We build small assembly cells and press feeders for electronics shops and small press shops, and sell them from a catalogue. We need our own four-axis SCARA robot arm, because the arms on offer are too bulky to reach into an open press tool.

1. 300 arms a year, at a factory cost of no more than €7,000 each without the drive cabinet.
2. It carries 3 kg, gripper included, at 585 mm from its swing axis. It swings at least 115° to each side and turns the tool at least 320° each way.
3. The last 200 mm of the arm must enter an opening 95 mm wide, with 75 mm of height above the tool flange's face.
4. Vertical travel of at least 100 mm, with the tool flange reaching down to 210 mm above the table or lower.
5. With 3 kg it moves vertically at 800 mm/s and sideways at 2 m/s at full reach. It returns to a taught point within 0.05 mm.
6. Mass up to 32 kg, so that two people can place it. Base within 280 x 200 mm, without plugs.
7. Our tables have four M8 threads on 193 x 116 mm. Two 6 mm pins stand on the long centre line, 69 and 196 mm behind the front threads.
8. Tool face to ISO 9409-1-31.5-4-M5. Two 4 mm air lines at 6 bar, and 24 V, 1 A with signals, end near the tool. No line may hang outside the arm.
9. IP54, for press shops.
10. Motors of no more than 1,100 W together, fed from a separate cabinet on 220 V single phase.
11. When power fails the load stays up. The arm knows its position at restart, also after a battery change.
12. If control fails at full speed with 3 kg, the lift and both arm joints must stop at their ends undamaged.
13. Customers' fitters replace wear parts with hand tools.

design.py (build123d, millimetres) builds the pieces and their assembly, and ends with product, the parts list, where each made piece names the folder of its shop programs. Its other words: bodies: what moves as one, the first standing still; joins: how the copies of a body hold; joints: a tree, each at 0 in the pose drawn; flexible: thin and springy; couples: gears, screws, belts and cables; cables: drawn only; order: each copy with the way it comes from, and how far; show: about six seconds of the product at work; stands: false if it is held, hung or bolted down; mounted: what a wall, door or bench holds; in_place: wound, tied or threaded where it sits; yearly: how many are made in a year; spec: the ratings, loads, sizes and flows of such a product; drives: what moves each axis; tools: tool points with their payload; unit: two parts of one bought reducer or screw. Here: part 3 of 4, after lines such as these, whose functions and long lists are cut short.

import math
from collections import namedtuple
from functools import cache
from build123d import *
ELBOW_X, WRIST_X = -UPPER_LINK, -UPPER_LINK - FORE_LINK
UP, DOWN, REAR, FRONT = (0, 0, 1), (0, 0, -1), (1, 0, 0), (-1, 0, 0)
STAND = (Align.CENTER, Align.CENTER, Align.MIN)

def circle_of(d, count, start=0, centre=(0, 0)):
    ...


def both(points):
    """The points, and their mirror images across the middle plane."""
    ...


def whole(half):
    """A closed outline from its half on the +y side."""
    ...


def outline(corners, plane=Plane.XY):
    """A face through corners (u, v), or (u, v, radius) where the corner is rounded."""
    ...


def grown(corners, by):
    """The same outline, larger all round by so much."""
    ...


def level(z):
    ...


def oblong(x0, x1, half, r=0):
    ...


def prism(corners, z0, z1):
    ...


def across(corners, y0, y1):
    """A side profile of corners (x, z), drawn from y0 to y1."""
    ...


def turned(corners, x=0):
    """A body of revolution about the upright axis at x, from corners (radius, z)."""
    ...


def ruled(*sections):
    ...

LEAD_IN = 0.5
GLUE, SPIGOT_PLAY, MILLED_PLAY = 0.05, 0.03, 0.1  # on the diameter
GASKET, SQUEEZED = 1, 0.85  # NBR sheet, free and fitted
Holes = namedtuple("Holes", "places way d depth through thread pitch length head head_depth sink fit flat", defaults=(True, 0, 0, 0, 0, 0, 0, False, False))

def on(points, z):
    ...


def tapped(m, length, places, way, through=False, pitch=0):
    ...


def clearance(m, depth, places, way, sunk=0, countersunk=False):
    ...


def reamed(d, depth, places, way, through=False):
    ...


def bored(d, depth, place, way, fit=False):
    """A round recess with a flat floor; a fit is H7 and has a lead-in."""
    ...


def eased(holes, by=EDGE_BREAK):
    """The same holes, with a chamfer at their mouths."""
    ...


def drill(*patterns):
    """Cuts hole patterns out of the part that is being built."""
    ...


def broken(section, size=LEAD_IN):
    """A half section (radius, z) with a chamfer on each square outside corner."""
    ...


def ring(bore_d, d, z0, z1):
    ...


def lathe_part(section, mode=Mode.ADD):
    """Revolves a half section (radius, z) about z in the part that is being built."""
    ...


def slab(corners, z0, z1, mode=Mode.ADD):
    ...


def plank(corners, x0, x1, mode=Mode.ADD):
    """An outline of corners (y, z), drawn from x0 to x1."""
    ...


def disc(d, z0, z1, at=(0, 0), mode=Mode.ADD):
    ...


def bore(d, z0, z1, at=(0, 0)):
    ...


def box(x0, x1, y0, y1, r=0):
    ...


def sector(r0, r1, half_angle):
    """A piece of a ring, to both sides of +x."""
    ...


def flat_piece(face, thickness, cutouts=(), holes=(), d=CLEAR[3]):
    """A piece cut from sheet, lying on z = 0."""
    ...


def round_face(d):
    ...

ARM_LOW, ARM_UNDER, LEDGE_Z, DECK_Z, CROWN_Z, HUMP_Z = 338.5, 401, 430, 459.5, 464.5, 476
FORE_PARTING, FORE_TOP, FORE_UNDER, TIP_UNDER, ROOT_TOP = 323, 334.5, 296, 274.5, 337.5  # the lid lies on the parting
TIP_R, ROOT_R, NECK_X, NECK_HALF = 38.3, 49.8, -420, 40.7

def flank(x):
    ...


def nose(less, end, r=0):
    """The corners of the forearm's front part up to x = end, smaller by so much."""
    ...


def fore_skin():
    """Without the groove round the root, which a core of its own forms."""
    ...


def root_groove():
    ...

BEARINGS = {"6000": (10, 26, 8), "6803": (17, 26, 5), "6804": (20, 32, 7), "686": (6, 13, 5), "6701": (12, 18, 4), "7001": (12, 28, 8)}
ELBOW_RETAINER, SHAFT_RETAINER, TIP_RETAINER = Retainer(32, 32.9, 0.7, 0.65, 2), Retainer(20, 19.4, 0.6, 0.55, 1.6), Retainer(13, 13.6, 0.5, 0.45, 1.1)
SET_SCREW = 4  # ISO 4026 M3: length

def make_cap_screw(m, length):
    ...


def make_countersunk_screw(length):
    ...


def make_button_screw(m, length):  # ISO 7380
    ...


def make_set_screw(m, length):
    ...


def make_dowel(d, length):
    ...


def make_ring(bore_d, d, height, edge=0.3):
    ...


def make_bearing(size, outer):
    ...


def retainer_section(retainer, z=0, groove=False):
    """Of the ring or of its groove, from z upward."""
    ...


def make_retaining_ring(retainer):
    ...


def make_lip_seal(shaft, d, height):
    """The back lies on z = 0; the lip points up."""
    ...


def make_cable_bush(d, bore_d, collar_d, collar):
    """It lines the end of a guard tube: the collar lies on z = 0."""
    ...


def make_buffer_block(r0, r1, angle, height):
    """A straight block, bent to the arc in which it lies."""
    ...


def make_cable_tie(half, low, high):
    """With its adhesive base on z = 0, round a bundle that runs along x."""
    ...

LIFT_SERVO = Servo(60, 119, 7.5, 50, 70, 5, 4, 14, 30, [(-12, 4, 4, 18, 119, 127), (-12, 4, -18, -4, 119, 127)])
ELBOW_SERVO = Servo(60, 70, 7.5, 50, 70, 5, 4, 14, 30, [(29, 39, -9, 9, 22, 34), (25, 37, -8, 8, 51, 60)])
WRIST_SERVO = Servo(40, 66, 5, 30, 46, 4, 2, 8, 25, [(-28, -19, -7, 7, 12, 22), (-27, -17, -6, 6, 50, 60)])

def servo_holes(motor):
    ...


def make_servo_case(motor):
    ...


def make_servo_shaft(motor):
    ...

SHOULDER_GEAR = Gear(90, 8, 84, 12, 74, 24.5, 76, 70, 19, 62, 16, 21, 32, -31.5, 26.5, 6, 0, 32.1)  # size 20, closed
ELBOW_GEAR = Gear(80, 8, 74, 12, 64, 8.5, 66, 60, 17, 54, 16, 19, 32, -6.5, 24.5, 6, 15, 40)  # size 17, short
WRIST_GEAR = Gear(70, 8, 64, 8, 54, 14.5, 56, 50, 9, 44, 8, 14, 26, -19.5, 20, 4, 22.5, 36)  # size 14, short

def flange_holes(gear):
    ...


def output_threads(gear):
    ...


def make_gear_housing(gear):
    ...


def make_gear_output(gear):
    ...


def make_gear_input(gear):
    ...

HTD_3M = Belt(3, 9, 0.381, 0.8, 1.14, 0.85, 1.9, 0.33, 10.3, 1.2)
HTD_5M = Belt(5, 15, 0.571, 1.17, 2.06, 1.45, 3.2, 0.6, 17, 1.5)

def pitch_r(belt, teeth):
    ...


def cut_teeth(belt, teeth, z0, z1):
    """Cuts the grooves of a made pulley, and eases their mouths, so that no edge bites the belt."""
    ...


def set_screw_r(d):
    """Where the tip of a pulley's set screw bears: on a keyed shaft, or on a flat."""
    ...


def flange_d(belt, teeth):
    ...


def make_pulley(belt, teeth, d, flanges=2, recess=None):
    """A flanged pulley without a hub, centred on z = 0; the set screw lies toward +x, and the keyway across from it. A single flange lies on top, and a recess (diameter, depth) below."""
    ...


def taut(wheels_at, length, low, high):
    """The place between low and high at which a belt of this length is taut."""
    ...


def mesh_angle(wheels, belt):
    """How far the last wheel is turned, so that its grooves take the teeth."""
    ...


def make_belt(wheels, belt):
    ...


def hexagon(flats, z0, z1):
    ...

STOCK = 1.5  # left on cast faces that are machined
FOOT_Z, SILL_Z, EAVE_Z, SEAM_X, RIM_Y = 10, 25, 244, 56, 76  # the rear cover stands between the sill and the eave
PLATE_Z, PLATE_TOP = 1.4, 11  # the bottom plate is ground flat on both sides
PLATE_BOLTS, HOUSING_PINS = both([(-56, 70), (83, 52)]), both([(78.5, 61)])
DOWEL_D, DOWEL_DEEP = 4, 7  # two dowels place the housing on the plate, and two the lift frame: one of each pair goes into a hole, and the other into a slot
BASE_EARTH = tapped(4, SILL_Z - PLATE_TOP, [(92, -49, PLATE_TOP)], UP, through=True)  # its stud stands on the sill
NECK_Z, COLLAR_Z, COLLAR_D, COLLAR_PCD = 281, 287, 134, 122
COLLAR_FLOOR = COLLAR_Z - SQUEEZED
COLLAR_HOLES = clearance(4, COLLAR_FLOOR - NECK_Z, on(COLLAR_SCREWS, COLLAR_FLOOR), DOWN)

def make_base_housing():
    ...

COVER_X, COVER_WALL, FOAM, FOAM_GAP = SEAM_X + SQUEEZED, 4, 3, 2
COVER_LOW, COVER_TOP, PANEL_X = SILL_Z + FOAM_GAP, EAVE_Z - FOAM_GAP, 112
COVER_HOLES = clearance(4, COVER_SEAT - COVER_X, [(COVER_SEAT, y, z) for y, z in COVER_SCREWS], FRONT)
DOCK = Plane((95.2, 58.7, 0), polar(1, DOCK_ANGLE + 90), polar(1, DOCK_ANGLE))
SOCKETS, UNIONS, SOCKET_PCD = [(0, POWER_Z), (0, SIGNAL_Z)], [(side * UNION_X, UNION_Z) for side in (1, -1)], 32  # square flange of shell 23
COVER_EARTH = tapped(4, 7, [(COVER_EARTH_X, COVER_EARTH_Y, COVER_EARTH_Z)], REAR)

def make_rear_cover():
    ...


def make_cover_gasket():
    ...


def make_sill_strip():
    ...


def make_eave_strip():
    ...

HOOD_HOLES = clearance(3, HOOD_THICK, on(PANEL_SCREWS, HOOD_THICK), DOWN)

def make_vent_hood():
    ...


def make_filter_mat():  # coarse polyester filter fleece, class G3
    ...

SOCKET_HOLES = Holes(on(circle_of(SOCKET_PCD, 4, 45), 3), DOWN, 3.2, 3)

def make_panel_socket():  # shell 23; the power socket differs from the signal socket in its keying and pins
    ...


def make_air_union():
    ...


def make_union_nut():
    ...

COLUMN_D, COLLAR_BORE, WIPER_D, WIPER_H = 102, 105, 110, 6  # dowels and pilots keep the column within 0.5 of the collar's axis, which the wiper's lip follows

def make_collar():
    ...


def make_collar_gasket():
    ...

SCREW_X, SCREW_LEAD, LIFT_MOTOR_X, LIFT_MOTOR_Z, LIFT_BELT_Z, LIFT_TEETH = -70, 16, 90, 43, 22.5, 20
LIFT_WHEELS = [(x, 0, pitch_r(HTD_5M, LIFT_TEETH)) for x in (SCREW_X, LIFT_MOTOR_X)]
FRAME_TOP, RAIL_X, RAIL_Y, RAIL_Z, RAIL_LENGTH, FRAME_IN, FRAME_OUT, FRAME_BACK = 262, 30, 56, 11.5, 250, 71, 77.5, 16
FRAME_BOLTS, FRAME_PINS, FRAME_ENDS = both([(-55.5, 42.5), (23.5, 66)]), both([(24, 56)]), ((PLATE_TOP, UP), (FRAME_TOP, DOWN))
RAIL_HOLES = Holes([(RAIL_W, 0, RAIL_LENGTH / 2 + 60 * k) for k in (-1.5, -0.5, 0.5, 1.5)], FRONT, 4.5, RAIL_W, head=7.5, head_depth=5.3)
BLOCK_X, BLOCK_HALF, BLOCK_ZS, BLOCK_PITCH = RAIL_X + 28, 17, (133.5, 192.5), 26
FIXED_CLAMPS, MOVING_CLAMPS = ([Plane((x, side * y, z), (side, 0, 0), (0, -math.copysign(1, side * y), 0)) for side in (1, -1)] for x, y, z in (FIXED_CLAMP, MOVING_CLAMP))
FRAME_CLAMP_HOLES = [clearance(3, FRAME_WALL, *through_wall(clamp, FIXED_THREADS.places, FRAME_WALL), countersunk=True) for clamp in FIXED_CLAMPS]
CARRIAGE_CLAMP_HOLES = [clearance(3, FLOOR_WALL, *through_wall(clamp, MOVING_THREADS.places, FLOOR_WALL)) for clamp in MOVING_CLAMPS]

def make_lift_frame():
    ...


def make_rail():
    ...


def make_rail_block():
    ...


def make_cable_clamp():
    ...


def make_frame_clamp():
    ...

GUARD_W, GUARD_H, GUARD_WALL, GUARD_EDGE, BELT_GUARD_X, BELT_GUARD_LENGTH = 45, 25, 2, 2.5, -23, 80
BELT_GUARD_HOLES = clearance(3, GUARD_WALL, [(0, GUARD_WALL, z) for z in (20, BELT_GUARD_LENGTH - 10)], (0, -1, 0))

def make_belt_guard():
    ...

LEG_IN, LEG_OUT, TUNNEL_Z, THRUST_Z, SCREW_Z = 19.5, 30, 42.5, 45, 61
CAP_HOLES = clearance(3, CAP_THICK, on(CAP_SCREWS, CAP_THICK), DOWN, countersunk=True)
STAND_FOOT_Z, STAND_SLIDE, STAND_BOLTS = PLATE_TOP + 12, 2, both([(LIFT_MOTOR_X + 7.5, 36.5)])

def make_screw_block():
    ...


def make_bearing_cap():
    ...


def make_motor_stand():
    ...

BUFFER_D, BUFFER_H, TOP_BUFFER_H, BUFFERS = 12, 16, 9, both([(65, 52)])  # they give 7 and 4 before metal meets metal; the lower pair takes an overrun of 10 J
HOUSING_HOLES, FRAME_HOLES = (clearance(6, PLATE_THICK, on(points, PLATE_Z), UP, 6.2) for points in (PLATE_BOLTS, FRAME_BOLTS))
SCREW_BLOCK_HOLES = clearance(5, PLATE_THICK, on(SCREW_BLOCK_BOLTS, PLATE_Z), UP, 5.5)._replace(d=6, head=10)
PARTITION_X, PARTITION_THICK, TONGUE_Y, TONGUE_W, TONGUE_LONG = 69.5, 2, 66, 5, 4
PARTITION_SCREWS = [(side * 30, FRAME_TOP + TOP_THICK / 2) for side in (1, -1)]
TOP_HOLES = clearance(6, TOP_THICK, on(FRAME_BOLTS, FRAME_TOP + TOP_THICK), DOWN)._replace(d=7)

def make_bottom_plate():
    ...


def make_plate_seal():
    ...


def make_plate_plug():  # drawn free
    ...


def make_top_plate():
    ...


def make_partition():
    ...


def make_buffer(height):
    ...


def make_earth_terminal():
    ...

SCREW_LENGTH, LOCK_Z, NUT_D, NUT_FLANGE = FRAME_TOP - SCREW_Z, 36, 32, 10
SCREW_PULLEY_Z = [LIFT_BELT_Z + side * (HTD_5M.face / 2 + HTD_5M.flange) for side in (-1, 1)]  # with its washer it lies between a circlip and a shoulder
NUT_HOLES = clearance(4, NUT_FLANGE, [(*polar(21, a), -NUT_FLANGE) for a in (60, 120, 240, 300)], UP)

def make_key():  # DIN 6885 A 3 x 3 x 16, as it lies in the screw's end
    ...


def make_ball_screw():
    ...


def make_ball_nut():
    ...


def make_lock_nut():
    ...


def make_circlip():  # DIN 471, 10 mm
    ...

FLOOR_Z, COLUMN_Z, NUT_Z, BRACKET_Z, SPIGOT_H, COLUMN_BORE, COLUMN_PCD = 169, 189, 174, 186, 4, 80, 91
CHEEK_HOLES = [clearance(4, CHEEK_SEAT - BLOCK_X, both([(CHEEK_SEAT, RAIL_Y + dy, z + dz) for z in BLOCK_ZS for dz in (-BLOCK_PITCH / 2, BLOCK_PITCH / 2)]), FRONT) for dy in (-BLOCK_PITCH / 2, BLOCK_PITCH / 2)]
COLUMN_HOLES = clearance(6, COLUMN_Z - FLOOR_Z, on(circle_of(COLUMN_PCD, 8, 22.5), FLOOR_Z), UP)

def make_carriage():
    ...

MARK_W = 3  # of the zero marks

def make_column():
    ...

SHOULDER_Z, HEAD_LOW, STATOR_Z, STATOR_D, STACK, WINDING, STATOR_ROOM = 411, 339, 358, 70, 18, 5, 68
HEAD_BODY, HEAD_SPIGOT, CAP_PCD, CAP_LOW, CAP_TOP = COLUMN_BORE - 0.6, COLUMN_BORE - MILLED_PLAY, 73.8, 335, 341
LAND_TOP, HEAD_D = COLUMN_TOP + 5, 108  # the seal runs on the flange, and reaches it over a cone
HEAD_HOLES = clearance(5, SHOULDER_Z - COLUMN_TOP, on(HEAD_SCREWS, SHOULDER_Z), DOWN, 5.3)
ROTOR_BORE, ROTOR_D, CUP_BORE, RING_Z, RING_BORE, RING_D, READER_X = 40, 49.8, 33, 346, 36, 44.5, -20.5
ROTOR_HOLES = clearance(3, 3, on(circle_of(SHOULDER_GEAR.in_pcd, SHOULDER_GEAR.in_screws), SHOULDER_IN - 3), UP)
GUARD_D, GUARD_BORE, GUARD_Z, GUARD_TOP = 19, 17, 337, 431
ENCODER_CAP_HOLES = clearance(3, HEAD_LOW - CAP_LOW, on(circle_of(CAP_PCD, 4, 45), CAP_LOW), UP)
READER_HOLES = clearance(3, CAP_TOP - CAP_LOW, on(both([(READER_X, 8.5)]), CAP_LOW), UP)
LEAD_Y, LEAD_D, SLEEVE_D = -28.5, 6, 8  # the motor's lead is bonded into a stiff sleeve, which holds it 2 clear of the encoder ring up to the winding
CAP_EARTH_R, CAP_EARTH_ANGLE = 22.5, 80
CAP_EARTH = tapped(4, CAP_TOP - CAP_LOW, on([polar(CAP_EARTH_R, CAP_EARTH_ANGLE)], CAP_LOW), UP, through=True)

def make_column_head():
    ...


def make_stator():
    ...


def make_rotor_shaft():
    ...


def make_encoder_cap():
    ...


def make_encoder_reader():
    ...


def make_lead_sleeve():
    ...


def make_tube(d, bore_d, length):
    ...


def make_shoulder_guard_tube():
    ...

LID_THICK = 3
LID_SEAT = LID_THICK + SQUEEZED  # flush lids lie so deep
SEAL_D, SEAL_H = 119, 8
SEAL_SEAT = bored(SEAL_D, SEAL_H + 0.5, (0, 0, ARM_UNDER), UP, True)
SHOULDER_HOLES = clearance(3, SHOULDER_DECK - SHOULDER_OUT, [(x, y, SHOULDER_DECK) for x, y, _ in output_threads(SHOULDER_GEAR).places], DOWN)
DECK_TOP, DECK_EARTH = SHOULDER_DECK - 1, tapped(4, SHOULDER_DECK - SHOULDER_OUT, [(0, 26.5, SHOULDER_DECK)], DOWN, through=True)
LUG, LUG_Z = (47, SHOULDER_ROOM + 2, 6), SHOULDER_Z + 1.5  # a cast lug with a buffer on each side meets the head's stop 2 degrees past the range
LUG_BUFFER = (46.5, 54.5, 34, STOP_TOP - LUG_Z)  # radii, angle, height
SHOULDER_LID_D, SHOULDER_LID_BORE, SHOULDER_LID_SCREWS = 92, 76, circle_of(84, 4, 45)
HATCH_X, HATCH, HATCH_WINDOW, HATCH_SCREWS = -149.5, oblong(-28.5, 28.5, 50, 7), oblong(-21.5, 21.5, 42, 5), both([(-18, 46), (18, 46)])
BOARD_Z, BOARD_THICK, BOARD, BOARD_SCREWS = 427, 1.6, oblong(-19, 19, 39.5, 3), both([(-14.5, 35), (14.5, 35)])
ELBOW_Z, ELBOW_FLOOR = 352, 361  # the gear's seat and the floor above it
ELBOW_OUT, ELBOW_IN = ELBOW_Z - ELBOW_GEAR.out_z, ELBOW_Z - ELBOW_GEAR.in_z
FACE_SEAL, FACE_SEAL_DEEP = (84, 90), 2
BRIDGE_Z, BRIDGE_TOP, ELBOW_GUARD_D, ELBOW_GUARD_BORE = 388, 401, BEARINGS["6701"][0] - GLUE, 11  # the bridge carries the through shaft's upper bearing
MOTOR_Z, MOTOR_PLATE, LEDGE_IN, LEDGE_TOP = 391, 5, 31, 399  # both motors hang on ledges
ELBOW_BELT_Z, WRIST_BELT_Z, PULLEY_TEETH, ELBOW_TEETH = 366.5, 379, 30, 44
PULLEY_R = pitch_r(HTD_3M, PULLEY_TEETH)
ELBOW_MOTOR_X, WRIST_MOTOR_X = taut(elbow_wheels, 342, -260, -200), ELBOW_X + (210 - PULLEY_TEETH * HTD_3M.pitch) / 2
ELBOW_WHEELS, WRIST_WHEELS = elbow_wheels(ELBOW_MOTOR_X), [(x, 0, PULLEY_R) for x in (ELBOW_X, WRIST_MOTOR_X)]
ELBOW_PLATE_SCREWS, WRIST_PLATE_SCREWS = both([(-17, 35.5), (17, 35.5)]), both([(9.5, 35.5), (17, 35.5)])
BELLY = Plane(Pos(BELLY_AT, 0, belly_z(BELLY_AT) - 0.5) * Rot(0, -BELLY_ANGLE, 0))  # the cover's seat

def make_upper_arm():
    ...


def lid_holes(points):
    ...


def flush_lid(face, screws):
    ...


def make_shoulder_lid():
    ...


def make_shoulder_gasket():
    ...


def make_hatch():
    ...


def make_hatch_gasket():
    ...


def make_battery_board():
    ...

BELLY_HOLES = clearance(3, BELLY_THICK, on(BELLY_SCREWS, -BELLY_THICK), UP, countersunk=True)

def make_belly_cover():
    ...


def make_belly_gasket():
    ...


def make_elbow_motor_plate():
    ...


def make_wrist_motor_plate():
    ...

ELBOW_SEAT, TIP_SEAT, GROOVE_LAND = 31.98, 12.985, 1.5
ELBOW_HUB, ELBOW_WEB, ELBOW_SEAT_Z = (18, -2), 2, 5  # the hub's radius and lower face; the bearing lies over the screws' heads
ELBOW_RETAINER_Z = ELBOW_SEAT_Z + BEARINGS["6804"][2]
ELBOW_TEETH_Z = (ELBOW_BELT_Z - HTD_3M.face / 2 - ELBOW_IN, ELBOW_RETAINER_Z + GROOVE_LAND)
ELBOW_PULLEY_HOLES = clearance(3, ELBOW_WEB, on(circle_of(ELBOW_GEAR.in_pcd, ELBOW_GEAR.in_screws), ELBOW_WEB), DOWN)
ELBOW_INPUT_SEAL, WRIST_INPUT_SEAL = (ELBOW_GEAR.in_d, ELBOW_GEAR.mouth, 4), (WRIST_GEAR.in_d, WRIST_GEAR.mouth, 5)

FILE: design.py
def elbow_pulley_section(rim, seat=ELBOW_SEAT / 2):
    (hub, low), (teeth, top), register = ELBOW_HUB, ELBOW_TEETH_Z, ELBOW_GEAR.in_d / 2
    return [(register + LEAD_IN, low), (hub, low), (hub, teeth), (rim, teeth), (rim, top), (ELBOW_SEAT / 2 + 0.2, top), (seat, top - 0.3), (seat, ELBOW_SEAT_Z), (15.2, ELBOW_SEAT_Z), (15.2, ELBOW_WEB),
            (ELBOW_GEAR.bore / 2, ELBOW_WEB), (ELBOW_GEAR.bore / 2, 0), (register, 0), (register, low + LEAD_IN)]


def make_elbow_pulley():
    with BuildPart() as pulley:
        lathe_part(elbow_pulley_section(pitch_r(HTD_3M, ELBOW_TEETH) - HTD_3M.land))
        lathe_part(retainer_section(ELBOW_RETAINER, ELBOW_RETAINER_Z, groove=True), Mode.SUBTRACT)
        cut_teeth(HTD_3M, ELBOW_TEETH, *ELBOW_TEETH_Z)
        drill(ELBOW_PULLEY_HOLES)
    return pulley.part


# The through shaft brings the wrist's drive down through the elbow. Its three inner rings are pressed on journals that are ground to m5; the pulleys, bored to F7, slide over them.
# The elbow gear's thrust goes from the 6804, between a rib and a retaining ring, to the lower 6803, whose outer ring is shut in between the forearm and the gear
SHAFT_D, SHAFT_BORE, SHAFT_COLLAR, SHAFT_RIB, TIGHT, SPACER_H = 17, 14, 18.2, 22.5, 0.01, 2.5
PULLEY_HALF, ROOT_BEARING_Z = HTD_3M.face / 2 + HTD_3M.flange, ELBOW_OUT - 5.1
FORE_BELT_Z, BRIDGE_BEARING_Z = ROOT_BEARING_Z - 2 * SPACER_H - PULLEY_HALF, WRIST_BELT_Z + PULLEY_HALF + SPACER_H
GUARD_RECESS = (BEARINGS["6701"][1] + SPIGOT_PLAY, BEARINGS["6701"][2] + 0.2)  # a 6701 in the lower pulley steadies the end of the guard tube, 1 clear of the shaft's bore
GUARD_BEARING_Z = FORE_BELT_Z - PULLEY_HALF + 0.2
SHAFT_LOW, SHAFT_TOP, ELBOW_GUARD_Z = GUARD_BEARING_Z + GUARD_RECESS[1], BRIDGE_BEARING_Z + BEARINGS["6803"][2], GUARD_BEARING_Z - 0.5
PULLEY_BORE = SHAFT_D + SPIGOT_PLAY
JOURNALS = [(SHAFT_D - TIGHT, SHAFT_LOW, ROOT_BEARING_Z - 0.5), (SHAFT_D + TIGHT, ROOT_BEARING_Z - 0.5, ROOT_BEARING_Z + BEARINGS["6803"][2]),
            (BEARINGS["6804"][0] + TIGHT, ELBOW_IN + ELBOW_SEAT_Z, WRIST_BELT_Z - PULLEY_HALF), (SHAFT_D + TIGHT, WRIST_BELT_Z - PULLEY_HALF, SHAFT_TOP)]  # diameter, from, to
SPACER = ring(SHAFT_D + 0.1, 19.8, 0, SPACER_H)


def through_shaft_section(journals):
    lower, root, middle, upper = ([(d / 2, z0), (d / 2, z1)] for d, z0, z1 in journals)
    rib = middle[0][1]
    return broken([(SHAFT_BORE / 2, SHAFT_LOW), *lower, *root, (SHAFT_COLLAR / 2, root[1][1]), (SHAFT_COLLAR / 2, rib - 1.8), (SHAFT_RIB / 2, rib - 0.7), (SHAFT_RIB / 2, rib),
                   *middle, *upper, (SHAFT_BORE / 2, SHAFT_TOP)], 0.3)


def shaft_flat(z):
    return box(-SHAFT_D / 2, SHAFT_D / 2, z - 3, z + 3)


def make_through_shaft():
    with BuildPart() as shaft:
        lathe_part(through_shaft_section(JOURNALS))
        lathe_part(retainer_section(SHAFT_RETAINER, ELBOW_IN + ELBOW_RETAINER_Z, groove=True), Mode.SUBTRACT)
        for z in (FORE_BELT_Z, WRIST_BELT_Z):
            plank(shaft_flat(z), set_screw_r(SHAFT_D), SHAFT_D, Mode.SUBTRACT)
    return shaft.part


def make_spacer():
    with BuildPart() as spacer:
        lathe_part(SPACER)
    return spacer.part


def make_elbow_guard_tube():
    return make_tube(ELBOW_GUARD_D, ELBOW_GUARD_BORE, BRIDGE_TOP - ELBOW_GUARD_Z)


# The stop dog is a ring on the elbow gear's boss, under all twelve of its screws, and its lug runs in a groove of the forearm
DOG_BORE, DOG_D, DOG_THICK, DOG_STEPS = ELBOW_GEAR.boss + MILLED_PLAY, 80.4, 3, ((6.3, 6), (4, 15.5))  # half width and height of the lug's root, and of the lug
DOG_HIGH = DOG_STEPS[-1][1]
DOG = ring(DOG_BORE, DOG_D, 0, DOG_HIGH)
DOG_HOLES = clearance(3, DOG_THICK, on(circle_of(ELBOW_GEAR.pcd, ELBOW_GEAR.screws, ELBOW_GEAR.start), DOG_THICK), DOWN)


def make_elbow_seal():  # its lip is drawn free, and lies 0.5 into the forearm's face at z = 0
    inner, outer, top = FACE_SEAL[0] / 2, FACE_SEAL[1] / 2, ARM_LOW + FACE_SEAL_DEEP - ROOT_TOP
    with BuildPart() as seal:
        lathe_part([(inner, 1.2), (inner + 1, 1.2), (outer - 1, -0.5), (outer - 0.3, -0.5), (outer - 1, 1.2), (outer, 1.2), (outer, top), (inner, top)])
    return seal.part


def make_stop_dog():
    with BuildPart() as dog:
        slab(oblong(-50, 50, 50), 0, DOG_THICK)
        for half, high in DOG_STEPS:
            slab(oblong(0, 50, half), 0, high)
        lathe_part(DOG, Mode.INTERSECT)
        drill(DOG_HOLES)
    return dog.part


# ---------------------------------------------------------------- Forearm

LID_END, LID_RAKE = -447.5, 41  # the lid's rear end leans back so many degrees
RAMP = Plane((LID_END, 0, FORE_PARTING), (0, -1, 0), (-math.cos(math.radians(LID_RAKE)), 0, math.sin(math.radians(LID_RAKE))))
FORE_IN, FORE_FLOOR, FORE_ROOF, ROOT_ROOM, ROOT_ROOF = 32, 300.5, 330, 40, 323.5
BELT_ROOF, ROOF_CUTTER = ROOT_ROOF + STOCK, 50  # over the belt the root's roof is milled
BELT_WAY = oblong(ELBOW_X - 50, ELBOW_X + ROOF_CUTTER / 2, 29, ROOF_CUTTER / 2)
LID_SCREWS = [(WRIST_X - TIP_R + 5.5, 0), *both([(x, round(flank(x) - 5.5, 1)) for x in (-566, -475)])]
LID_THREADS = tapped(3, 8, on(LID_SCREWS, FORE_PARTING), DOWN)
ROOT_PILOT = bored(ELBOW_GEAR.out_d, ROOT_TOP - ELBOW_OUT, (ELBOW_X, 0, ROOT_TOP), DOWN, True)
ROOT_SEAT, ROOT_LIP = bored(26, ELBOW_OUT - ROOT_BEARING_Z, (ELBOW_X, 0, ELBOW_OUT), DOWN, True), bored(23.5, 7, (ELBOW_X, 0, ROOT_BEARING_Z), DOWN)
ROOT_RELIEF = bored(36, 3, (ELBOW_X, 0, BELT_ROOF - 1.5), UP)
ROOT_HOLES = clearance(3, ELBOW_OUT - ROOT_ROOF, [(ELBOW_X + x, y, ROOT_ROOF) for x, y, _ in output_threads(ELBOW_GEAR).places], UP, 6)
STOP_GROOVE, STOP_GROOVE_Z, STOP_CORNER = (32, 43, 176), 328, 2.2  # the dog meets a buffer at each square end, 2 degrees past the range
# At full speed the forearm with 3 kg brings 6 J and the rotors 5 J. A block takes 12 J at 55% of its length, with 3.4 kN, of which 53 N m pass through the gear; the groove leaves it room to swell
GROOVE_BUFFER = (33, 41, 27.5, ROOT_TOP - STOP_GROOVE_Z)  # radii, angle, height
KEY_PORT = tapped(5, 8.5, [(ELBOW_X + ROOT_ROOM + 8, 0, FORE_BELT_Z)], FRONT, through=True)  # a key reaches the lower shaft pulley's set screw; a grub screw closes it
ROOT_COVER_D, ROOT_COVER_BORE, ROOT_COVER_SCREWS, ROOT_LEDGE = 81, 66, circle_of(73, 4, 45), 304
ROOT_COVER_SEAT = eased(bored(ROOT_COVER_D + 0.4, LID_SEAT, (ELBOW_X, 0, FORE_UNDER), UP))
ROOT_COVER_THREADS = tapped(3, ROOT_LEDGE - FORE_UNDER - LID_SEAT, [(ELBOW_X + x, y, FORE_UNDER + LID_SEAT) for x, y in ROOT_COVER_SCREWS], UP, through=True)
WRIST_Z, TIP_FLOOR = 292, 303  # the gear's seat and the floor above it, which is cast closed, so that a riser on it feeds the deep tip
WRIST_OUT, WRIST_IN = WRIST_Z - WRIST_GEAR.out_z, WRIST_Z - WRIST_GEAR.in_z
WRIST_RECESS, WRIST_BORE = bored(WRIST_GEAR.d, WRIST_Z - TIP_UNDER, (WRIST_X, 0, TIP_UNDER), UP, True), bored(WRIST_GEAR.body + 1, TIP_FLOOR - WRIST_Z + 0.5, (WRIST_X, 0, WRIST_Z), UP)
WRIST_THREADS = tapped(3, 7.5, [(WRIST_X + x, y, WRIST_Z) for x, y, _ in flange_holes(WRIST_GEAR).places], UP)
TIP_TEETH, IDLER_X, IDLER_Z, IDLER_THROW = 32, -530, 309.5, 3.5


def fore_wheels(y):
    return [(ELBOW_X, 0, PULLEY_R), (IDLER_X, y, -BEARINGS["6803"][1] / 2 - HTD_3M.back), (WRIST_X, 0, pitch_r(HTD_3M, TIP_TEETH))]


IDLER_Y = taut(fore_wheels, 588, 0, 24)
FORE_WHEELS = fore_wheels(IDLER_Y)
IDLER_THREAD = tapped(4, 7.5, [(IDLER_X + IDLER_THROW, IDLER_Y, IDLER_Z)], DOWN)
PORT_X, PORT_Y, PORT_Z, TOOL_SOCKET_Z = -498, 22.5, 305, 302.5  # air ports and socket for the tool
FORE_TIE_X = -430  # from the shoulder to here the tool's lines lie free, and share out the elbow's twist
PORT_THREADS = tapped(5, PORT_Z - FORE_UNDER, on(both([(PORT_X, PORT_Y)]), PORT_Z), DOWN, through=True)
TOOL_SOCKET_THREAD = tapped(10, TOOL_SOCKET_Z - FORE_UNDER, [(PORT_X, 0, TOOL_SOCKET_Z)], DOWN, True, 1)
PORT_SPOTS = [bored(17, 3, place[:2] + (place[2] + 3,), DOWN) for place in (*PORT_THREADS.places, *TOOL_SOCKET_THREAD.places, *IDLER_THREAD.places)]
FORE_MARK_DEEP, FORE_MARK = 2, oblong(ELBOW_X - 58, ELBOW_X - 46.3, MARK_W / 2, MARK_W / 2)
TIP_MARK_DEEP, TIP_MARK = 1, oblong(WRIST_X + 36.5, WRIST_X + 48, MARK_W / 2, MARK_W / 2)  # the wrist's zero mark


def over_ramp(z, clear=0):
    """All that lies above z and in front of the ramp."""
    run = math.tan(math.radians(LID_RAKE))
    end = LID_END - clear / math.cos(math.radians(LID_RAKE))
    return across([(-640, z), (end + (z - FORE_PARTING) * run, z), (end + 20 * run, FORE_PARTING + 20), (-640, FORE_PARTING + 20)], -60, 60)


@cache
def fore_outside():
    with BuildPart() as outside:
        add(fore_skin())
        add(over_ramp(FORE_PARTING + STOCK, STOCK), mode=Mode.SUBTRACT)
    return outside.part

@cache
def fore_room():
    with BuildPart() as room:
        add(prism(oblong(WRIST_X - FORE_IN, ELBOW_X, FORE_IN, FORE_IN - 0.5), FORE_FLOOR, FORE_ROOF + 10))
        fillet(room.edges().group_by(Axis.Z)[0], 3)
        add(across([(LID_END + 2, 345), (LID_END + 2, FORE_ROOF - 1.5), (-420, FORE_ROOF), (ELBOW_X - ROOT_ROOM - 8, FORE_ROOF), (ELBOW_X - ROOT_ROOM - 3, ROOT_ROOF), (-300, ROOT_ROOF), (-300, 345)], -50, 50), mode=Mode.SUBTRACT)
        for side in (1, -1):
            plank([(side * (FORE_IN + 1), FORE_ROOF - 6), (side * (FORE_IN + 1), FORE_ROOF + 1), (side * (FORE_IN - 6), FORE_ROOF + 1)], LID_END + 2, ELBOW_X - 30, Mode.SUBTRACT)
        add(turned([(0, FORE_FLOOR), (ROOT_ROOM, FORE_FLOOR), (ROOT_ROOM, ROOT_ROOF, 3), (0, ROOT_ROOF)], ELBOW_X))
        disc(2 * ROOT_ROOM + 10, FORE_UNDER, ROOT_LEDGE, (ELBOW_X, 0), Mode.SUBTRACT)
        disc(ROOT_COVER_BORE, FORE_UNDER - 3, ROOT_LEDGE + 1, (ELBOW_X, 0))
        disc(2 * TIP_R + 2, FORE_UNDER, TIP_FLOOR, (WRIST_X, 0), Mode.SUBTRACT)
        for at in LID_SCREWS:
            disc(9, FORE_UNDER, 345, at, Mode.SUBTRACT)
        for x, y, z in (*PORT_THREADS.places, *TOOL_SOCKET_THREAD.places, *IDLER_THREAD.places):
            disc(15, FORE_UNDER, z + STOCK, (x, y), Mode.SUBTRACT)
    return room.part


def stop_groove():
    """Its floor."""
    floor = sector(*STOP_GROOVE)
    return Pos(ELBOW_X, 0, STOP_GROOVE_Z) * floor.fillet_2d(STOP_CORNER, floor.vertices())


def make_forearm():
    with BuildPart() as forearm:
        add(fore_outside())
        add([fore_room(), root_groove()], mode=Mode.SUBTRACT)
        add(over_ramp(FORE_PARTING), mode=Mode.SUBTRACT)
        extrude(stop_groove(), ROOT_TOP - STOP_GROOVE_Z + 1, dir=UP, mode=Mode.SUBTRACT)
        slab(BELT_WAY, BELT_ROOF - 4, BELT_ROOF, Mode.SUBTRACT)
        slab(TIP_MARK, TIP_UNDER - 1, TIP_UNDER + TIP_MARK_DEEP, Mode.SUBTRACT)
        slab(FORE_MARK, ROOT_TOP - FORE_MARK_DEEP, ROOT_TOP + 1, Mode.SUBTRACT)
        drill(LID_THREADS, ROOT_PILOT, ROOT_SEAT, ROOT_LIP, *PORT_SPOTS, PORT_THREADS, TOOL_SOCKET_THREAD, IDLER_THREAD)
        drill(ROOT_RELIEF, ROOT_HOLES, ROOT_COVER_SEAT, ROOT_COVER_THREADS, WRIST_RECESS, WRIST_BORE, WRIST_THREADS, KEY_PORT)
    return forearm.part


LID_RIM, LID_LEDGE, LID_BEVEL, LID_LIP, LID_WALL = FORE_PARTING + 3.5, 3, 8, 1.6, 11.5
LID_TOP_EDGE = whole([nose(LID_LEDGE, -466)[0], (-466, flank(-466) - LID_LEDGE, 14), (-457, flank(-457) + 0.2, 14), (-420, flank(-420) + 0.2)])  # the foot of the bevel
LID_HOLES, LID_NOTCH = clearance(3, LID_RIM - FORE_PARTING, on(LID_SCREWS, LID_RIM), DOWN), box(-4, 12, -4.5, 4.5, 2.2)  # each head lies in a notch of the bevel
LID_NOTCHES = [Pos(at) * Rot(0, 0, math.copysign(90, at[1]) if at[1] else 180) * outline(LID_NOTCH) for at in LID_HOLES.places]
LID_ROOF = FORE_TOP - 2.7


def make_forearm_lid():
    with BuildPart() as lid:
        slab(nose(0, -430), FORE_PARTING, LID_RIM)
        add(ruled(outline(LID_TOP_EDGE, level(LID_RIM)), outline(grown(LID_TOP_EDGE, -LID_BEVEL), level(FORE_TOP))))
        slab(nose(0, -430), FORE_PARTING, FORE_TOP, Mode.INTERSECT)
        add(over_ramp(FORE_PARTING, SQUEEZED), mode=Mode.INTERSECT)
        slab(nose(LID_LIP, -420), FORE_PARTING, FORE_PARTING + SQUEEZED, Mode.SUBTRACT)  # rebate for the gasket
        slab(nose(LID_WALL, -420), FORE_PARTING, LID_ROOF, Mode.SUBTRACT)
        extrude(LID_NOTCHES, FORE_TOP - LID_RIM, dir=UP, mode=Mode.SUBTRACT)
        drill(LID_HOLES)
    return lid.part


def make_lid_gasket():
    return flat_piece(outline(nose(LID_LIP + 0.2, LID_END - 1.3)), GASKET, [outline(nose(9.5, -420))], LID_SCREWS)


def make_ramp_gasket():
    long = (FORE_TOP - FORE_PARTING) / math.cos(math.radians(LID_RAKE))
    face = outline([(-38.5, 0.3), (-30, 0.3), (-30, 6), (-25, 9.5), (25, 9.5), (30, 6), (30, 0.3), (38.5, 0.3), (38.5, 4), (30.5, long - 0.8), (-30.5, long - 0.8), (-38.5, 4)])
    return flat_piece(face, GASKET)


def make_root_cover():
    return flush_lid(round_face(ROOT_COVER_D), ROOT_COVER_SCREWS)


def make_root_gasket():
    return flat_piece(round_face(ROOT_COVER_D), GASKET, [round_face(ROOT_COVER_BORE)], ROOT_COVER_SCREWS)


TIP_LOW, TIP_TOP, TIP_SEAT_Z, TIP_FLANGE, TIP_NECK = -2.5, 14.5, 2.5, 17, 13.3  # the pulley's faces and its bearings' shoulder; the radii below and above its teeth
TIP_TEETH_Z = [FORE_BELT_Z + side * HTD_3M.face / 2 - WRIST_IN for side in (-1, 1)]
TIP_RETAINER_Z = TIP_SEAT_Z + 2 * BEARINGS["686"][2]
TIP_PULLEY_HOLES = clearance(3, TIP_TOP, on(circle_of(WRIST_GEAR.in_pcd, WRIST_GEAR.in_screws), TIP_TOP), DOWN)


def tip_pulley_section(rim, seat=TIP_SEAT / 2):
    low, top, (flange, neck), register = TIP_LOW, TIP_TOP, TIP_TEETH_Z, WRIST_GEAR.in_d / 2
    return [(register + LEAD_IN, low), (TIP_FLANGE, low), (TIP_FLANGE, flange), (rim, flange), (rim, neck), (TIP_NECK, neck), (TIP_NECK, top), (TIP_SEAT / 2 + 0.3, top), (seat, top - 0.3),
            (seat, TIP_SEAT_Z), (5.5, TIP_SEAT_Z), (5.5, 0), (register, 0), (register, low + LEAD_IN)]


def make_tip_pulley():
    with BuildPart() as pulley:
        lathe_part(tip_pulley_section(pitch_r(HTD_3M, TIP_TEETH) - HTD_3M.land))
        lathe_part(retainer_section(TIP_RETAINER, TIP_RETAINER_Z, groove=True), Mode.SUBTRACT)
        cut_teeth(HTD_3M, TIP_TEETH, *TIP_TEETH_Z)
        drill(TIP_PULLEY_HOLES)
    return pulley.part


IDLER_FOOT, IDLER_HIGH = FORE_BELT_Z - 5 - IDLER_Z, FORE_BELT_Z + 5.1 - IDLER_Z  # a key in its small hole turns the pin on its screw, and takes up 3.4 of belt
JOURNAL = BEARINGS["6803"][0] - SPIGOT_PLAY
IDLER_PIN = [(0, 0), (9.7, 0), (9.7, IDLER_FOOT), (JOURNAL / 2, IDLER_FOOT), (JOURNAL / 2, IDLER_HIGH - LEAD_IN), (JOURNAL / 2 - LEAD_IN, IDLER_HIGH), (0, IDLER_HIGH)]
IDLER_HOLE, IDLER_KEY_HOLE = clearance(4, IDLER_HIGH, [(IDLER_THROW, 0, IDLER_HIGH)], DOWN), Holes([(-4.5, 0, IDLER_HIGH)], DOWN, 3, IDLER_HIGH)


def make_idler_pin():
    with BuildPart() as pin:
        lathe_part(IDLER_PIN)
        drill(IDLER_HOLE, IDLER_KEY_HOLE)
    return pin.part


def make_air_elbow():
    with BuildPart() as elbow:
        disc(5, -4, 0)
        hexagon(8, 0, 3.5)
        lathe_part(broken(ring(0, 9, 3.5, 13), 1))
        with Locations(Plane((0, 0, 8.5), z_dir=REAR)):
            Cylinder(4.3, 17, align=STAND)
            Cylinder(2, 17, align=STAND, mode=Mode.SUBTRACT)
        bore(2.2, -4, 8.5)
    return elbow.part


def make_tool_socket():
    with BuildPart() as socket:
        disc(10, FORE_UNDER - TOOL_SOCKET_Z, 0)
        lathe_part(broken(ring(0, 13, 0, 9)))
        bore(8, FORE_UNDER - TOOL_SOCKET_Z, 0.5)
    return socket.part


# Tool flange: its face is z = 0, to ISO 9409-1-31.5-4-M5. Its post rises through the gear to the tip pulley's bearings
FLANGE_Z, FLANGE_D, LAND_D, TIP_SEAL_H = 272, 64, 60, 6
FLANGE_HIGH = WRIST_OUT - FLANGE_Z
POST_D, POST_JOURNAL, POST_Z = 12, BEARINGS["686"][0] - 0.02, WRIST_IN - FLANGE_Z
POST_SHOULDER, POST_TOP = POST_Z + TIP_SEAT_Z, POST_Z + TIP_RETAINER_Z - 0.2  # a screw and washer clamp the inner rings, which take the input's thrust
FLANGE = broken([(10, 0), (FLANGE_D / 2, 0), (FLANGE_D / 2, 2), (LAND_D / 2, 2), (LAND_D / 2, 8), (28, 8.7), (28, FLANGE_HIGH), ((WRIST_GEAR.bore + 5 - SPIGOT_PLAY) / 2, FLANGE_HIGH),
                 ((WRIST_GEAR.bore + 5 - SPIGOT_PLAY) / 2, FLANGE_HIGH + 2.5), (POST_D / 2, FLANGE_HIGH + 2.5), (POST_D / 2, POST_Z - 1),
                 (4, POST_Z + 1), (4, POST_SHOULDER), (POST_JOURNAL / 2, POST_SHOULDER), (POST_JOURNAL / 2, POST_TOP), (0, POST_TOP), (0, 6), (10, 6)])
POST_THREAD = tapped(3, 6, [(0, 0, POST_TOP)], DOWN)
FLANGE_MARK = eased(bored(MARK_W, 2, (FLANGE_D / 2, 0, 0), UP))  # the wrist's zero mark, across from the pin hole
FLANGE_HOLES = eased(clearance(3, FLANGE_HIGH, [(x, y, 0) for x, y, _ in output_threads(WRIST_GEAR).places], UP, 5))
TOOL_THREADS, TOOL_PIN = eased(tapped(5, 7, on(circle_of(31.5, 4, 45), 0), UP)), reamed(5, 6, [(-31.5 / 2, 0, 0)], UP)


def make_tool_flange():
    with BuildPart() as flange:
        lathe_part(FLANGE)
        drill(FLANGE_HOLES, TOOL_THREADS, TOOL_PIN, FLANGE_MARK, POST_THREAD)
    return flange.part


# ---------------------------------------------------------------- Assembly

FLIP = Rot(180, 0, 0)
ELBOW_TURN, TIP_TURN = mesh_angle(ELBOW_WHEELS, HTD_3M), mesh_angle(FORE_WHEELS, HTD_3M)
SHOULDER_AT, ELBOW_AT, WRIST_AT = Pos(0, 0, SHOULDER_Z), Pos(ELBOW_X, 0, ELBOW_Z) * FLIP, Pos(WRIST_X, 0, WRIST_Z) * FLIP
ELBOW_PULLEY_AT, TIP_PULLEY_AT = Pos(ELBOW_X, 0, ELBOW_IN) * Rot(0, 0, ELBOW_TURN), Pos(WRIST_X, 0, WRIST_IN) * Rot(0, 0, TIP_TURN)
LIFT_MOTOR_AT, ELBOW_MOTOR_AT, WRIST_MOTOR_AT = Pos(LIFT_MOTOR_X, 0, LIFT_MOTOR_Z), Pos(ELBOW_MOTOR_X, 0, MOTOR_Z), Pos(WRIST_MOTOR_X, 0, MOTOR_Z)
RAILS_AT = [Pos(RAIL_X, side * RAIL_Y, RAIL_Z) for side in (1, -1)]
CAP_AT, NUT_AT, BELT_GUARD_AT = Pos(SCREW_X, 0, SCREW_Z), Pos(SCREW_X, 0, NUT_Z), Plane((BELT_GUARD_X, 0, PLATE_TOP), (0, 1, 0), REAR).location
FLOOR_TIE, FLOOR_TIE_X, FLOOR_TIE_Y, FORE_TIE = (6.2, 1.5, 11.5), 38, 29.9, (9, 4.3, 8.7)  # half width of the bundle, and from and to what height it lies
DOG_AT = ELBOW_AT * Pos(0, 0, ELBOW_GEAR.flange)
HOOD_AT, SOCKETS_AT, UNIONS_AT = Plane.YZ.offset(PANEL_X + FOAM_GAP).location, *[[DOCK.location * Pos(at) for at in points] for points in (SOCKETS, UNIONS)]
SHOULDER_LID_AT, HATCH_AT, ROOT_COVER_AT = Pos(0, 0, CROWN_Z - LID_THICK), Pos(HATCH_X, 0, DECK_Z - LID_THICK), Pos(ELBOW_X, 0, FORE_UNDER + LID_THICK) * FLIP
BELLY_COVER_AT, FLANGE_AT, IDLER_AT = BELLY.offset(-SQUEEZED).location, Pos(WRIST_X, 0, FLANGE_Z), Pos(IDLER_X, IDLER_Y, IDLER_Z)
EARTHS_AT = [Pos(*BASE_EARTH.places[0][:2], SILL_Z) * Rot(0, 0, 90), Pos(CAP_EARTH.places[0]) * Rot(0, 0, CAP_EARTH_ANGLE) * FLIP, Pos(DECK_EARTH.places[0]) * Rot(0, 0, -90),
             Plane(COVER_EARTH.places[0], UP, FRONT).location]  # base, column, upper arm, rear cover
LUG_BUFFERS_AT = [Pos(0, 0, LUG_Z) * Rot(0, 0, 180 + side * (LUG[2] + LUG_BUFFER[2] / 2)) for side in (1, -1)]
GROOVE_BUFFERS_AT = [Pos(ELBOW_X, 0, STOP_GROOVE_Z) * Rot(0, 0, side * (STOP_GROOVE[2] - GROOVE_BUFFER[2] / 2)) for side in (1, -1)]
ELBOW_BEARING_AT, TIP_BEARINGS_AT = Pos(ELBOW_X, 0, ELBOW_IN + ELBOW_SEAT_Z), [Pos(WRIST_X, 0, WRIST_IN + TIP_SEAT_Z + k * BEARINGS["686"][2]) for k in (0, 1)]
PULLEYS = [  # place and bore
    (Pos(SCREW_X, 0, LIFT_BELT_Z), 10), (Pos(LIFT_MOTOR_X, 0, LIFT_BELT_Z), LIFT_SERVO.shaft), (Pos(ELBOW_MOTOR_X, 0, ELBOW_BELT_Z), ELBOW_SERVO.shaft), (Pos(WRIST_MOTOR_X, 0, WRIST_BELT_Z), WRIST_SERVO.shaft),
    (Pos(ELBOW_X, 0, WRIST_BELT_Z) * FLIP, SHAFT_D), (Pos(ELBOW_X, 0, FORE_BELT_Z), SHAFT_D)]


def heads(holes, *frames):
    """Where the screws of a hole pattern sit."""
    way = Vector(holes.way)
    return [frame * Plane(Vector(place) + way * holes.head_depth, z_dir=-way).location for frame in frames or [Location()] for place in holes.places]


def plate_heads(screws, frame):
    return heads(clearance(4, MOTOR_PLATE, on(screws, -MOTOR_PLATE), UP), frame)


if __name__ == "__main__":
    cap, button = cache(make_cap_screw), cache(make_button_screw)
    sunk8, sunk10, sunk16 = (make_countersunk_screw(length) for length in (8, 10, 16))
    set_screw, dowel, circlip = make_set_screw(3, SET_SCREW), make_dowel(DOWEL_D, 14), make_circlip()
    outer, inner = ({size: make_bearing(size, which) for size in BEARINGS} for which in (True, False))
    rail, rail_block, clamp, frame_clamp, spacer, cover_gasket = make_rail(), make_rail_block(), make_cable_clamp(), make_frame_clamp(), make_spacer(), make_cover_gasket()
    buffer, top_buffer, lug_buffer, groove_buffer = make_buffer(BUFFER_H), make_buffer(TOP_BUFFER_H), make_buffer_block(*LUG_BUFFER), make_buffer_block(*GROOVE_BUFFER)
    socket, union, union_nut, air_elbow = make_panel_socket(), make_air_union(), make_union_nut(), make_air_elbow()
    shaft_pulley, terminal, washer = make_pulley(HTD_3M, PULLEY_TEETH, PULLEY_BORE, recess=GUARD_RECESS), make_earth_terminal(), make_tube(12, 6.4, 1.6)
    shoulder_bush, elbow_bush = make_cable_bush(GUARD_BORE - 0.3, 15, 20, 1.5), make_cable_bush(ELBOW_GUARD_BORE - 0.2, 10, 11.8, 1)
    floor_tie = make_cable_tie(*FLOOR_TIE)
    assembly = Compound(children=[
        Location() * make_base_housing(),  # Base housing-1
        Location() * make_rear_cover(),  # Rear cover-1
        Plane.YZ.offset(SEAM_X).location * cover_gasket,  # Cover gasket-1
        Plane((SEAM_X + GASKET, 0, 0), (0, -1, 0), FRONT).location * cover_gasket,  # Cover gasket-2
        Pos(0, 0, SILL_Z) * make_sill_strip(),  # Sill strip-1
        Pos(0, 0, EAVE_Z - FOAM) * make_eave_strip(),  # Eave strip-1
        *[at * cap(4, 14) for at in heads(COVER_HOLES)],  # Rear cover screw
        HOOD_AT * make_vent_hood(),  # Vent hood-1
        Plane.YZ.offset(PANEL_X).location * make_filter_mat(),  # Filter mat-1
        *[at * cap(3, 10) for at in heads(HOOD_HOLES, HOOD_AT)],  # Vent hood screw
        SOCKETS_AT[0] * socket,  # Power socket-1
        SOCKETS_AT[1] * socket,  # Signal socket-1
        *[at * cap(3, 8) for at in heads(SOCKET_HOLES, *SOCKETS_AT)],  # Socket screw
        *[at * union for at in UNIONS_AT],  # Air union
        *[at * union_nut for at in UNIONS_AT],  # Air union nut
        Pos(0, 0, COLLAR_Z) * make_collar(),  # Collar-1
        Pos(0, 0, COLLAR_FLOOR) * make_collar_gasket(),  # Collar gasket-1
        Pos(0, 0, COLLAR_Z) * make_lip_seal(COLUMN_D, WIPER_D, WIPER_H),  # Column wiper-1
        *[Pos(x, y, NECK_Z) * FLIP * cap(4, 12) for x, y, _ in COLLAR_HOLES.places],  # Collar screw
        Location() * make_bottom_plate(),  # Bottom plate-1
        *[at * cap(6, 16) for at in heads(HOUSING_HOLES)],  # Housing screw
        Location() * make_plate_seal(),  # Plate seal-1
        Pos(0, 0, PLATE_Z) * make_plate_plug(),  # Plate plug-1
        BELT_GUARD_AT * make_belt_guard(),  # Belt guard-1
        *[at * cap(3, 8) for at in heads(BELT_GUARD_HOLES, BELT_GUARD_AT)],  # Belt guard screw
        *[Pos(FLOOR_TIE_X, side * FLOOR_TIE_Y, PLATE_TOP) * floor_tie for side in (1, -1)],  # Floor cable tie
        Plane.YZ.offset(PARTITION_X).location * make_partition(),  # Partition-1
        *[Plane.YZ.offset(PARTITION_X + PARTITION_THICK).location * Pos(at) * cap(4, 10) for at in PARTITION_SCREWS],  # Partition screw
        *[at * terminal for at in EARTHS_AT],  # Earth terminal
        *[at * Pos(0, 0, 0.8) * cap(4, 6) for at in EARTHS_AT],  # Earth screw
        Location() * make_lift_frame(),  # Lift frame-1
        *[at * cap(6, 16) for at in heads(FRAME_HOLES)],  # Frame screw
        *[Pos(*at, PLATE_TOP - 7.5) * dowel for at in FRAME_PINS + HOUSING_PINS],  # Dowel
        *[at * rail for at in RAILS_AT],  # Rail
        *[at * cap(4, 20) for at in heads(RAIL_HOLES, *RAILS_AT)],  # Rail screw
        *[Pos(RAIL_X, side * RAIL_Y, z) * rail_block for z in BLOCK_ZS for side in (1, -1)],  # Rail block
        *[at.location * clamp for at in MOVING_CLAMPS],  # Cable clamp
        *[at * cap(3, 35) for holes in CARRIAGE_CLAMP_HOLES for at in heads(holes)],  # Clamp screw
        *[at.location * frame_clamp for at in FIXED_CLAMPS],  # Frame clamp
        *[at * sunk16 for holes in FRAME_CLAMP_HOLES for at in heads(holes)],  # Frame clamp screw
        Location() * make_top_plate(),  # Top plate-1
        *[at * cap(6, 16) for at in heads(TOP_HOLES)],  # Top plate screw
        *[Pos(*at, PLATE_TOP) * buffer for at in BUFFERS],  # Lift buffer
        *[Pos(*at, FRAME_TOP) * FLIP * top_buffer for at in BUFFERS],  # Upper lift buffer
        Location() * make_screw_block(),  # Screw block-1
        *[at * cap(5, 16) for at in heads(SCREW_BLOCK_HOLES)],  # Screw block screw
        *[Pos(SCREW_X, 0, z) * outer["7001"] for z in (THRUST_Z, THRUST_Z + 8)],  # Thrust bearing outer ring
        *[Pos(SCREW_X, 0, z) * inner["7001"] for z in (THRUST_Z, THRUST_Z + 8)],  # Thrust bearing inner ring
        CAP_AT * make_bearing_cap(),  # Bearing cap-1
        *[at * sunk10 for at in heads(CAP_HOLES, CAP_AT)],  # Bearing cap screw
        Pos(SCREW_X, 0, SCREW_Z) * make_ball_screw(),  # Ball screw-1
        PULLEYS[0][0] * make_key(),  # Key-1
        NUT_AT * make_ball_nut(),  # Ball nut-1
        Pos(SCREW_X, 0, LOCK_Z) * make_lock_nut(),  # Lock nut-1
        Pos(SCREW_X, 0, FRAME_TOP) * outer["6000"],  # Top bearing outer ring-1
        Pos(SCREW_X, 0, FRAME_TOP) * inner["6000"],  # Top bearing inner ring-1
        *[Pos(SCREW_X, 0, z) * circlip for z in (FRAME_TOP + 8, SCREW_PULLEY_Z[0] - 1)],  # Circlip
        Location() * make_motor_stand(),  # Motor stand-1
        *[Pos(*at, STAND_FOOT_Z) * washer for at in STAND_BOLTS],  # Motor stand washer
        *[Pos(*at, STAND_FOOT_Z + 1.6) * cap(6, 20) for at in STAND_BOLTS],  # Motor stand screw
        LIFT_MOTOR_AT * make_servo_case(LIFT_SERVO),  # Lift motor-1
        LIFT_MOTOR_AT * make_servo_shaft(LIFT_SERVO),  # Lift motor shaft-1
        *[at * cap(5, 14) for at in heads(servo_holes(LIFT_SERVO), LIFT_MOTOR_AT)],  # Lift motor screw
        PULLEYS[0][0] * make_pulley(HTD_5M, LIFT_TEETH, PULLEYS[0][1], flanges=1),  # Screw pulley-1
        Pos(SCREW_X, 0, SCREW_PULLEY_Z[0]) * make_tube(flange_d(HTD_5M, LIFT_TEETH), 10.2, HTD_5M.flange),  # Pulley washer-1
        PULLEYS[1][0] * make_pulley(HTD_5M, LIFT_TEETH, PULLEYS[1][1]),  # Lift motor pulley-1
        PULLEYS[2][0] * make_pulley(HTD_3M, PULLEY_TEETH, PULLEYS[2][1]),  # Elbow motor pulley-1
        PULLEYS[3][0] * make_pulley(HTD_3M, PULLEY_TEETH, PULLEYS[3][1]),  # Wrist motor pulley-1
        *[at * shaft_pulley for at, _ in PULLEYS[4:]],  # Shaft pulley
        *[at * Plane.YZ.offset(set_screw_r(d) + SET_SCREW).location * set_screw for at, d in PULLEYS],  # Set screw, thread lock
        Pos(0, 0, LIFT_BELT_Z) * make_belt(LIFT_WHEELS, HTD_5M),  # Lift belt-1
        Location() * make_carriage(),  # Carriage-1
        *[at * button(4, 10) for holes in CHEEK_HOLES for at in heads(holes)],  # Rail block screw
        *[at * cap(4, 20) for at in heads(NUT_HOLES, NUT_AT)],  # Ball nut screw
        Pos(0, 0, COLUMN_Z) * make_column(),  # Column-1
        *[at * cap(6, 30) for at in heads(COLUMN_HOLES)],  # Column screw
        Location() * make_column_head(),  # Column head-1

        *[at * cap(5, 12) for at in heads(HEAD_HOLES)],  # Column head screw, thread lock
        Pos(0, 0, STATOR_Z) * make_stator(),  # Shoulder motor stator-1
        Pos(0, 0, STATOR_Z) * make_ring(ROTOR_BORE, ROTOR_D, STACK),  # Shoulder motor rotor-1
        Location() * make_rotor_shaft(),  # Rotor shaft-1
        *[at * cap(3, 8) for at in heads(ROTOR_HOLES)],  # Rotor shaft screw, thread lock
        Pos(0, 0, RING_Z) * make_ring(RING_BORE, RING_D, 4),  # Encoder ring-1
        Location() * make_encoder_cap(),  # Encoder cap-1
        *[at * cap(3, 10) for at in heads(ENCODER_CAP_HOLES)],  # Encoder cap screw
        Pos(0, LEAD_Y, CAP_LOW) * make_lead_sleeve(),  # Lead sleeve-1
        Pos(READER_X, 0, CAP_TOP) * make_encoder_reader(),  # Encoder reader-1
        *[at * cap(3, 10) for at in heads(READER_HOLES)],  # Reader screw
        Pos(0, 0, GUARD_Z) * make_shoulder_guard_tube(),  # Shoulder guard tube-1
        *[at * shoulder_bush for at in (Pos(0, 0, CAP_LOW) * FLIP, Pos(0, 0, GUARD_TOP))],  # Shoulder cable bush
        SHOULDER_AT * make_gear_housing(SHOULDER_GEAR),  # Shoulder reducer housing-1
        SHOULDER_AT * make_gear_output(SHOULDER_GEAR),  # Shoulder reducer output-1
        SHOULDER_AT * make_gear_input(SHOULDER_GEAR),  # Shoulder reducer input-1
        *[at * cap(3, 16) for at in heads(flange_holes(SHOULDER_GEAR), SHOULDER_AT)],  # Shoulder reducer screw
        Location() * make_upper_arm(),  # Upper arm-1
        *[at * cap(3, 12) for at in heads(SHOULDER_HOLES)],  # Upper arm screw
        Pos(0, 0, ARM_UNDER + SEAL_SEAT.depth) * FLIP * make_lip_seal(HEAD_D, SEAL_D, SEAL_H),  # Shoulder seal-1
        *[at * lug_buffer for at in LUG_BUFFERS_AT],  # Shoulder buffer
        Pos(-52, 0, DECK_TOP) * make_cable_tie(6.5, 6.5, 17.5),  # Arm cable tie-1
        SHOULDER_LID_AT * make_shoulder_lid(),  # Shoulder lid-1
        SHOULDER_LID_AT * Pos(0, 0, -SQUEEZED) * make_shoulder_gasket(),  # Shoulder gasket-1
        *[at * sunk10 for at in heads(lid_holes(SHOULDER_LID_SCREWS), SHOULDER_LID_AT)],  # Shoulder lid screw
        HATCH_AT * make_hatch(),  # Hatch-1
        HATCH_AT * Pos(0, 0, -SQUEEZED) * make_hatch_gasket(),  # Hatch gasket-1
        *[at * sunk10 for at in heads(lid_holes(HATCH_SCREWS), HATCH_AT)],  # Hatch screw
        Pos(HATCH_X, 0, BOARD_Z) * make_battery_board(),  # Battery board-1
        *[Pos(HATCH_X + x, y, BOARD_Z + BOARD_THICK) * cap(3, 8) for x, y in BOARD_SCREWS],  # Board screw
        BELLY_COVER_AT * make_belly_cover(),  # Belly cover-1
        BELLY.offset(-GASKET).location * make_belly_gasket(),  # Belly gasket-1
        *[at * sunk10 for at in heads(BELLY_HOLES, BELLY_COVER_AT)],  # Belly cover screw
        ELBOW_MOTOR_AT * make_servo_case(ELBOW_SERVO),  # Elbow motor-1
        ELBOW_MOTOR_AT * make_servo_shaft(ELBOW_SERVO),  # Elbow motor shaft-1
        ELBOW_MOTOR_AT * Pos(0, 0, -MOTOR_PLATE) * make_elbow_motor_plate(),  # Elbow motor plate-1
        *[at * cap(5, 14) for at in heads(servo_holes(ELBOW_SERVO), ELBOW_MOTOR_AT)],  # Elbow motor screw
        *[at * cap(4, 12) for at in plate_heads(ELBOW_PLATE_SCREWS, ELBOW_MOTOR_AT)],  # Elbow plate screw
        WRIST_MOTOR_AT * make_servo_case(WRIST_SERVO),  # Wrist motor-1
        WRIST_MOTOR_AT * make_servo_shaft(WRIST_SERVO),  # Wrist motor shaft-1
        WRIST_MOTOR_AT * Pos(0, 0, -MOTOR_PLATE) * make_wrist_motor_plate(),  # Wrist motor plate-1
        *[at * cap(4, 10) for at in heads(servo_holes(WRIST_SERVO), WRIST_MOTOR_AT)],  # Wrist motor screw
        *[at * cap(4, 12) for at in plate_heads(WRIST_PLATE_SCREWS, WRIST_MOTOR_AT)],  # Wrist plate screw
        Pos(0, 0, ELBOW_BELT_Z) * make_belt(ELBOW_WHEELS, HTD_3M),  # Elbow belt-1
        Pos(0, 0, WRIST_BELT_Z) * make_belt(WRIST_WHEELS, HTD_3M),  # Wrist belt-1
        ELBOW_AT * make_gear_housing(ELBOW_GEAR),  # Elbow reducer housing-1
        ELBOW_AT * make_gear_output(ELBOW_GEAR),  # Elbow reducer output-1
        ELBOW_AT * Rot(0, 0, -ELBOW_TURN) * make_gear_input(ELBOW_GEAR),  # Elbow reducer input-1
        Pos(ELBOW_X, 0, ELBOW_IN + ELBOW_HUB[1] - 0.5) * FLIP * make_lip_seal(*ELBOW_INPUT_SEAL),  # Elbow input seal-1
        DOG_AT * make_stop_dog(),  # Stop dog-1
        *[at * cap(3, 20) for at in heads(DOG_HOLES, DOG_AT)],  # Elbow reducer screw
        ELBOW_PULLEY_AT * make_elbow_pulley(),  # Elbow pulley-1
        *[at * button(3, 6) for at in heads(ELBOW_PULLEY_HOLES, ELBOW_PULLEY_AT)],  # Elbow pulley screw, thread lock
        ELBOW_BEARING_AT * outer["6804"],  # Elbow pulley bearing outer ring-1
        ELBOW_BEARING_AT * inner["6804"],  # Elbow pulley bearing inner ring-1
        ELBOW_PULLEY_AT * Pos(0, 0, ELBOW_RETAINER_Z) * make_retaining_ring(ELBOW_RETAINER),  # Elbow retaining ring-1
        ELBOW_PULLEY_AT * Pos(0, 0, ELBOW_RETAINER_Z) * make_retaining_ring(SHAFT_RETAINER),  # Shaft retaining ring-1
        Pos(ELBOW_X, 0, ROOT_TOP) * make_elbow_seal(),  # Elbow seal-1
        Pos(ELBOW_X, 0, 0) * make_through_shaft(),  # Through shaft-1
        *[Pos(ELBOW_X, 0, z) * outer["6803"] for z in (BRIDGE_BEARING_Z, ROOT_BEARING_Z)],  # Shaft bearing outer ring
        *[Pos(ELBOW_X, 0, z) * inner["6803"] for z in (BRIDGE_BEARING_Z, ROOT_BEARING_Z)],  # Shaft bearing inner ring
        *[Pos(ELBOW_X, 0, z - SPACER_H) * spacer for z in (BRIDGE_BEARING_Z, ROOT_BEARING_Z, ROOT_BEARING_Z - SPACER_H)],  # Spacer
        Pos(ELBOW_X, 0, GUARD_BEARING_Z) * outer["6701"],  # Guard bearing outer ring-1
        Pos(ELBOW_X, 0, GUARD_BEARING_Z) * inner["6701"],  # Guard bearing inner ring-1
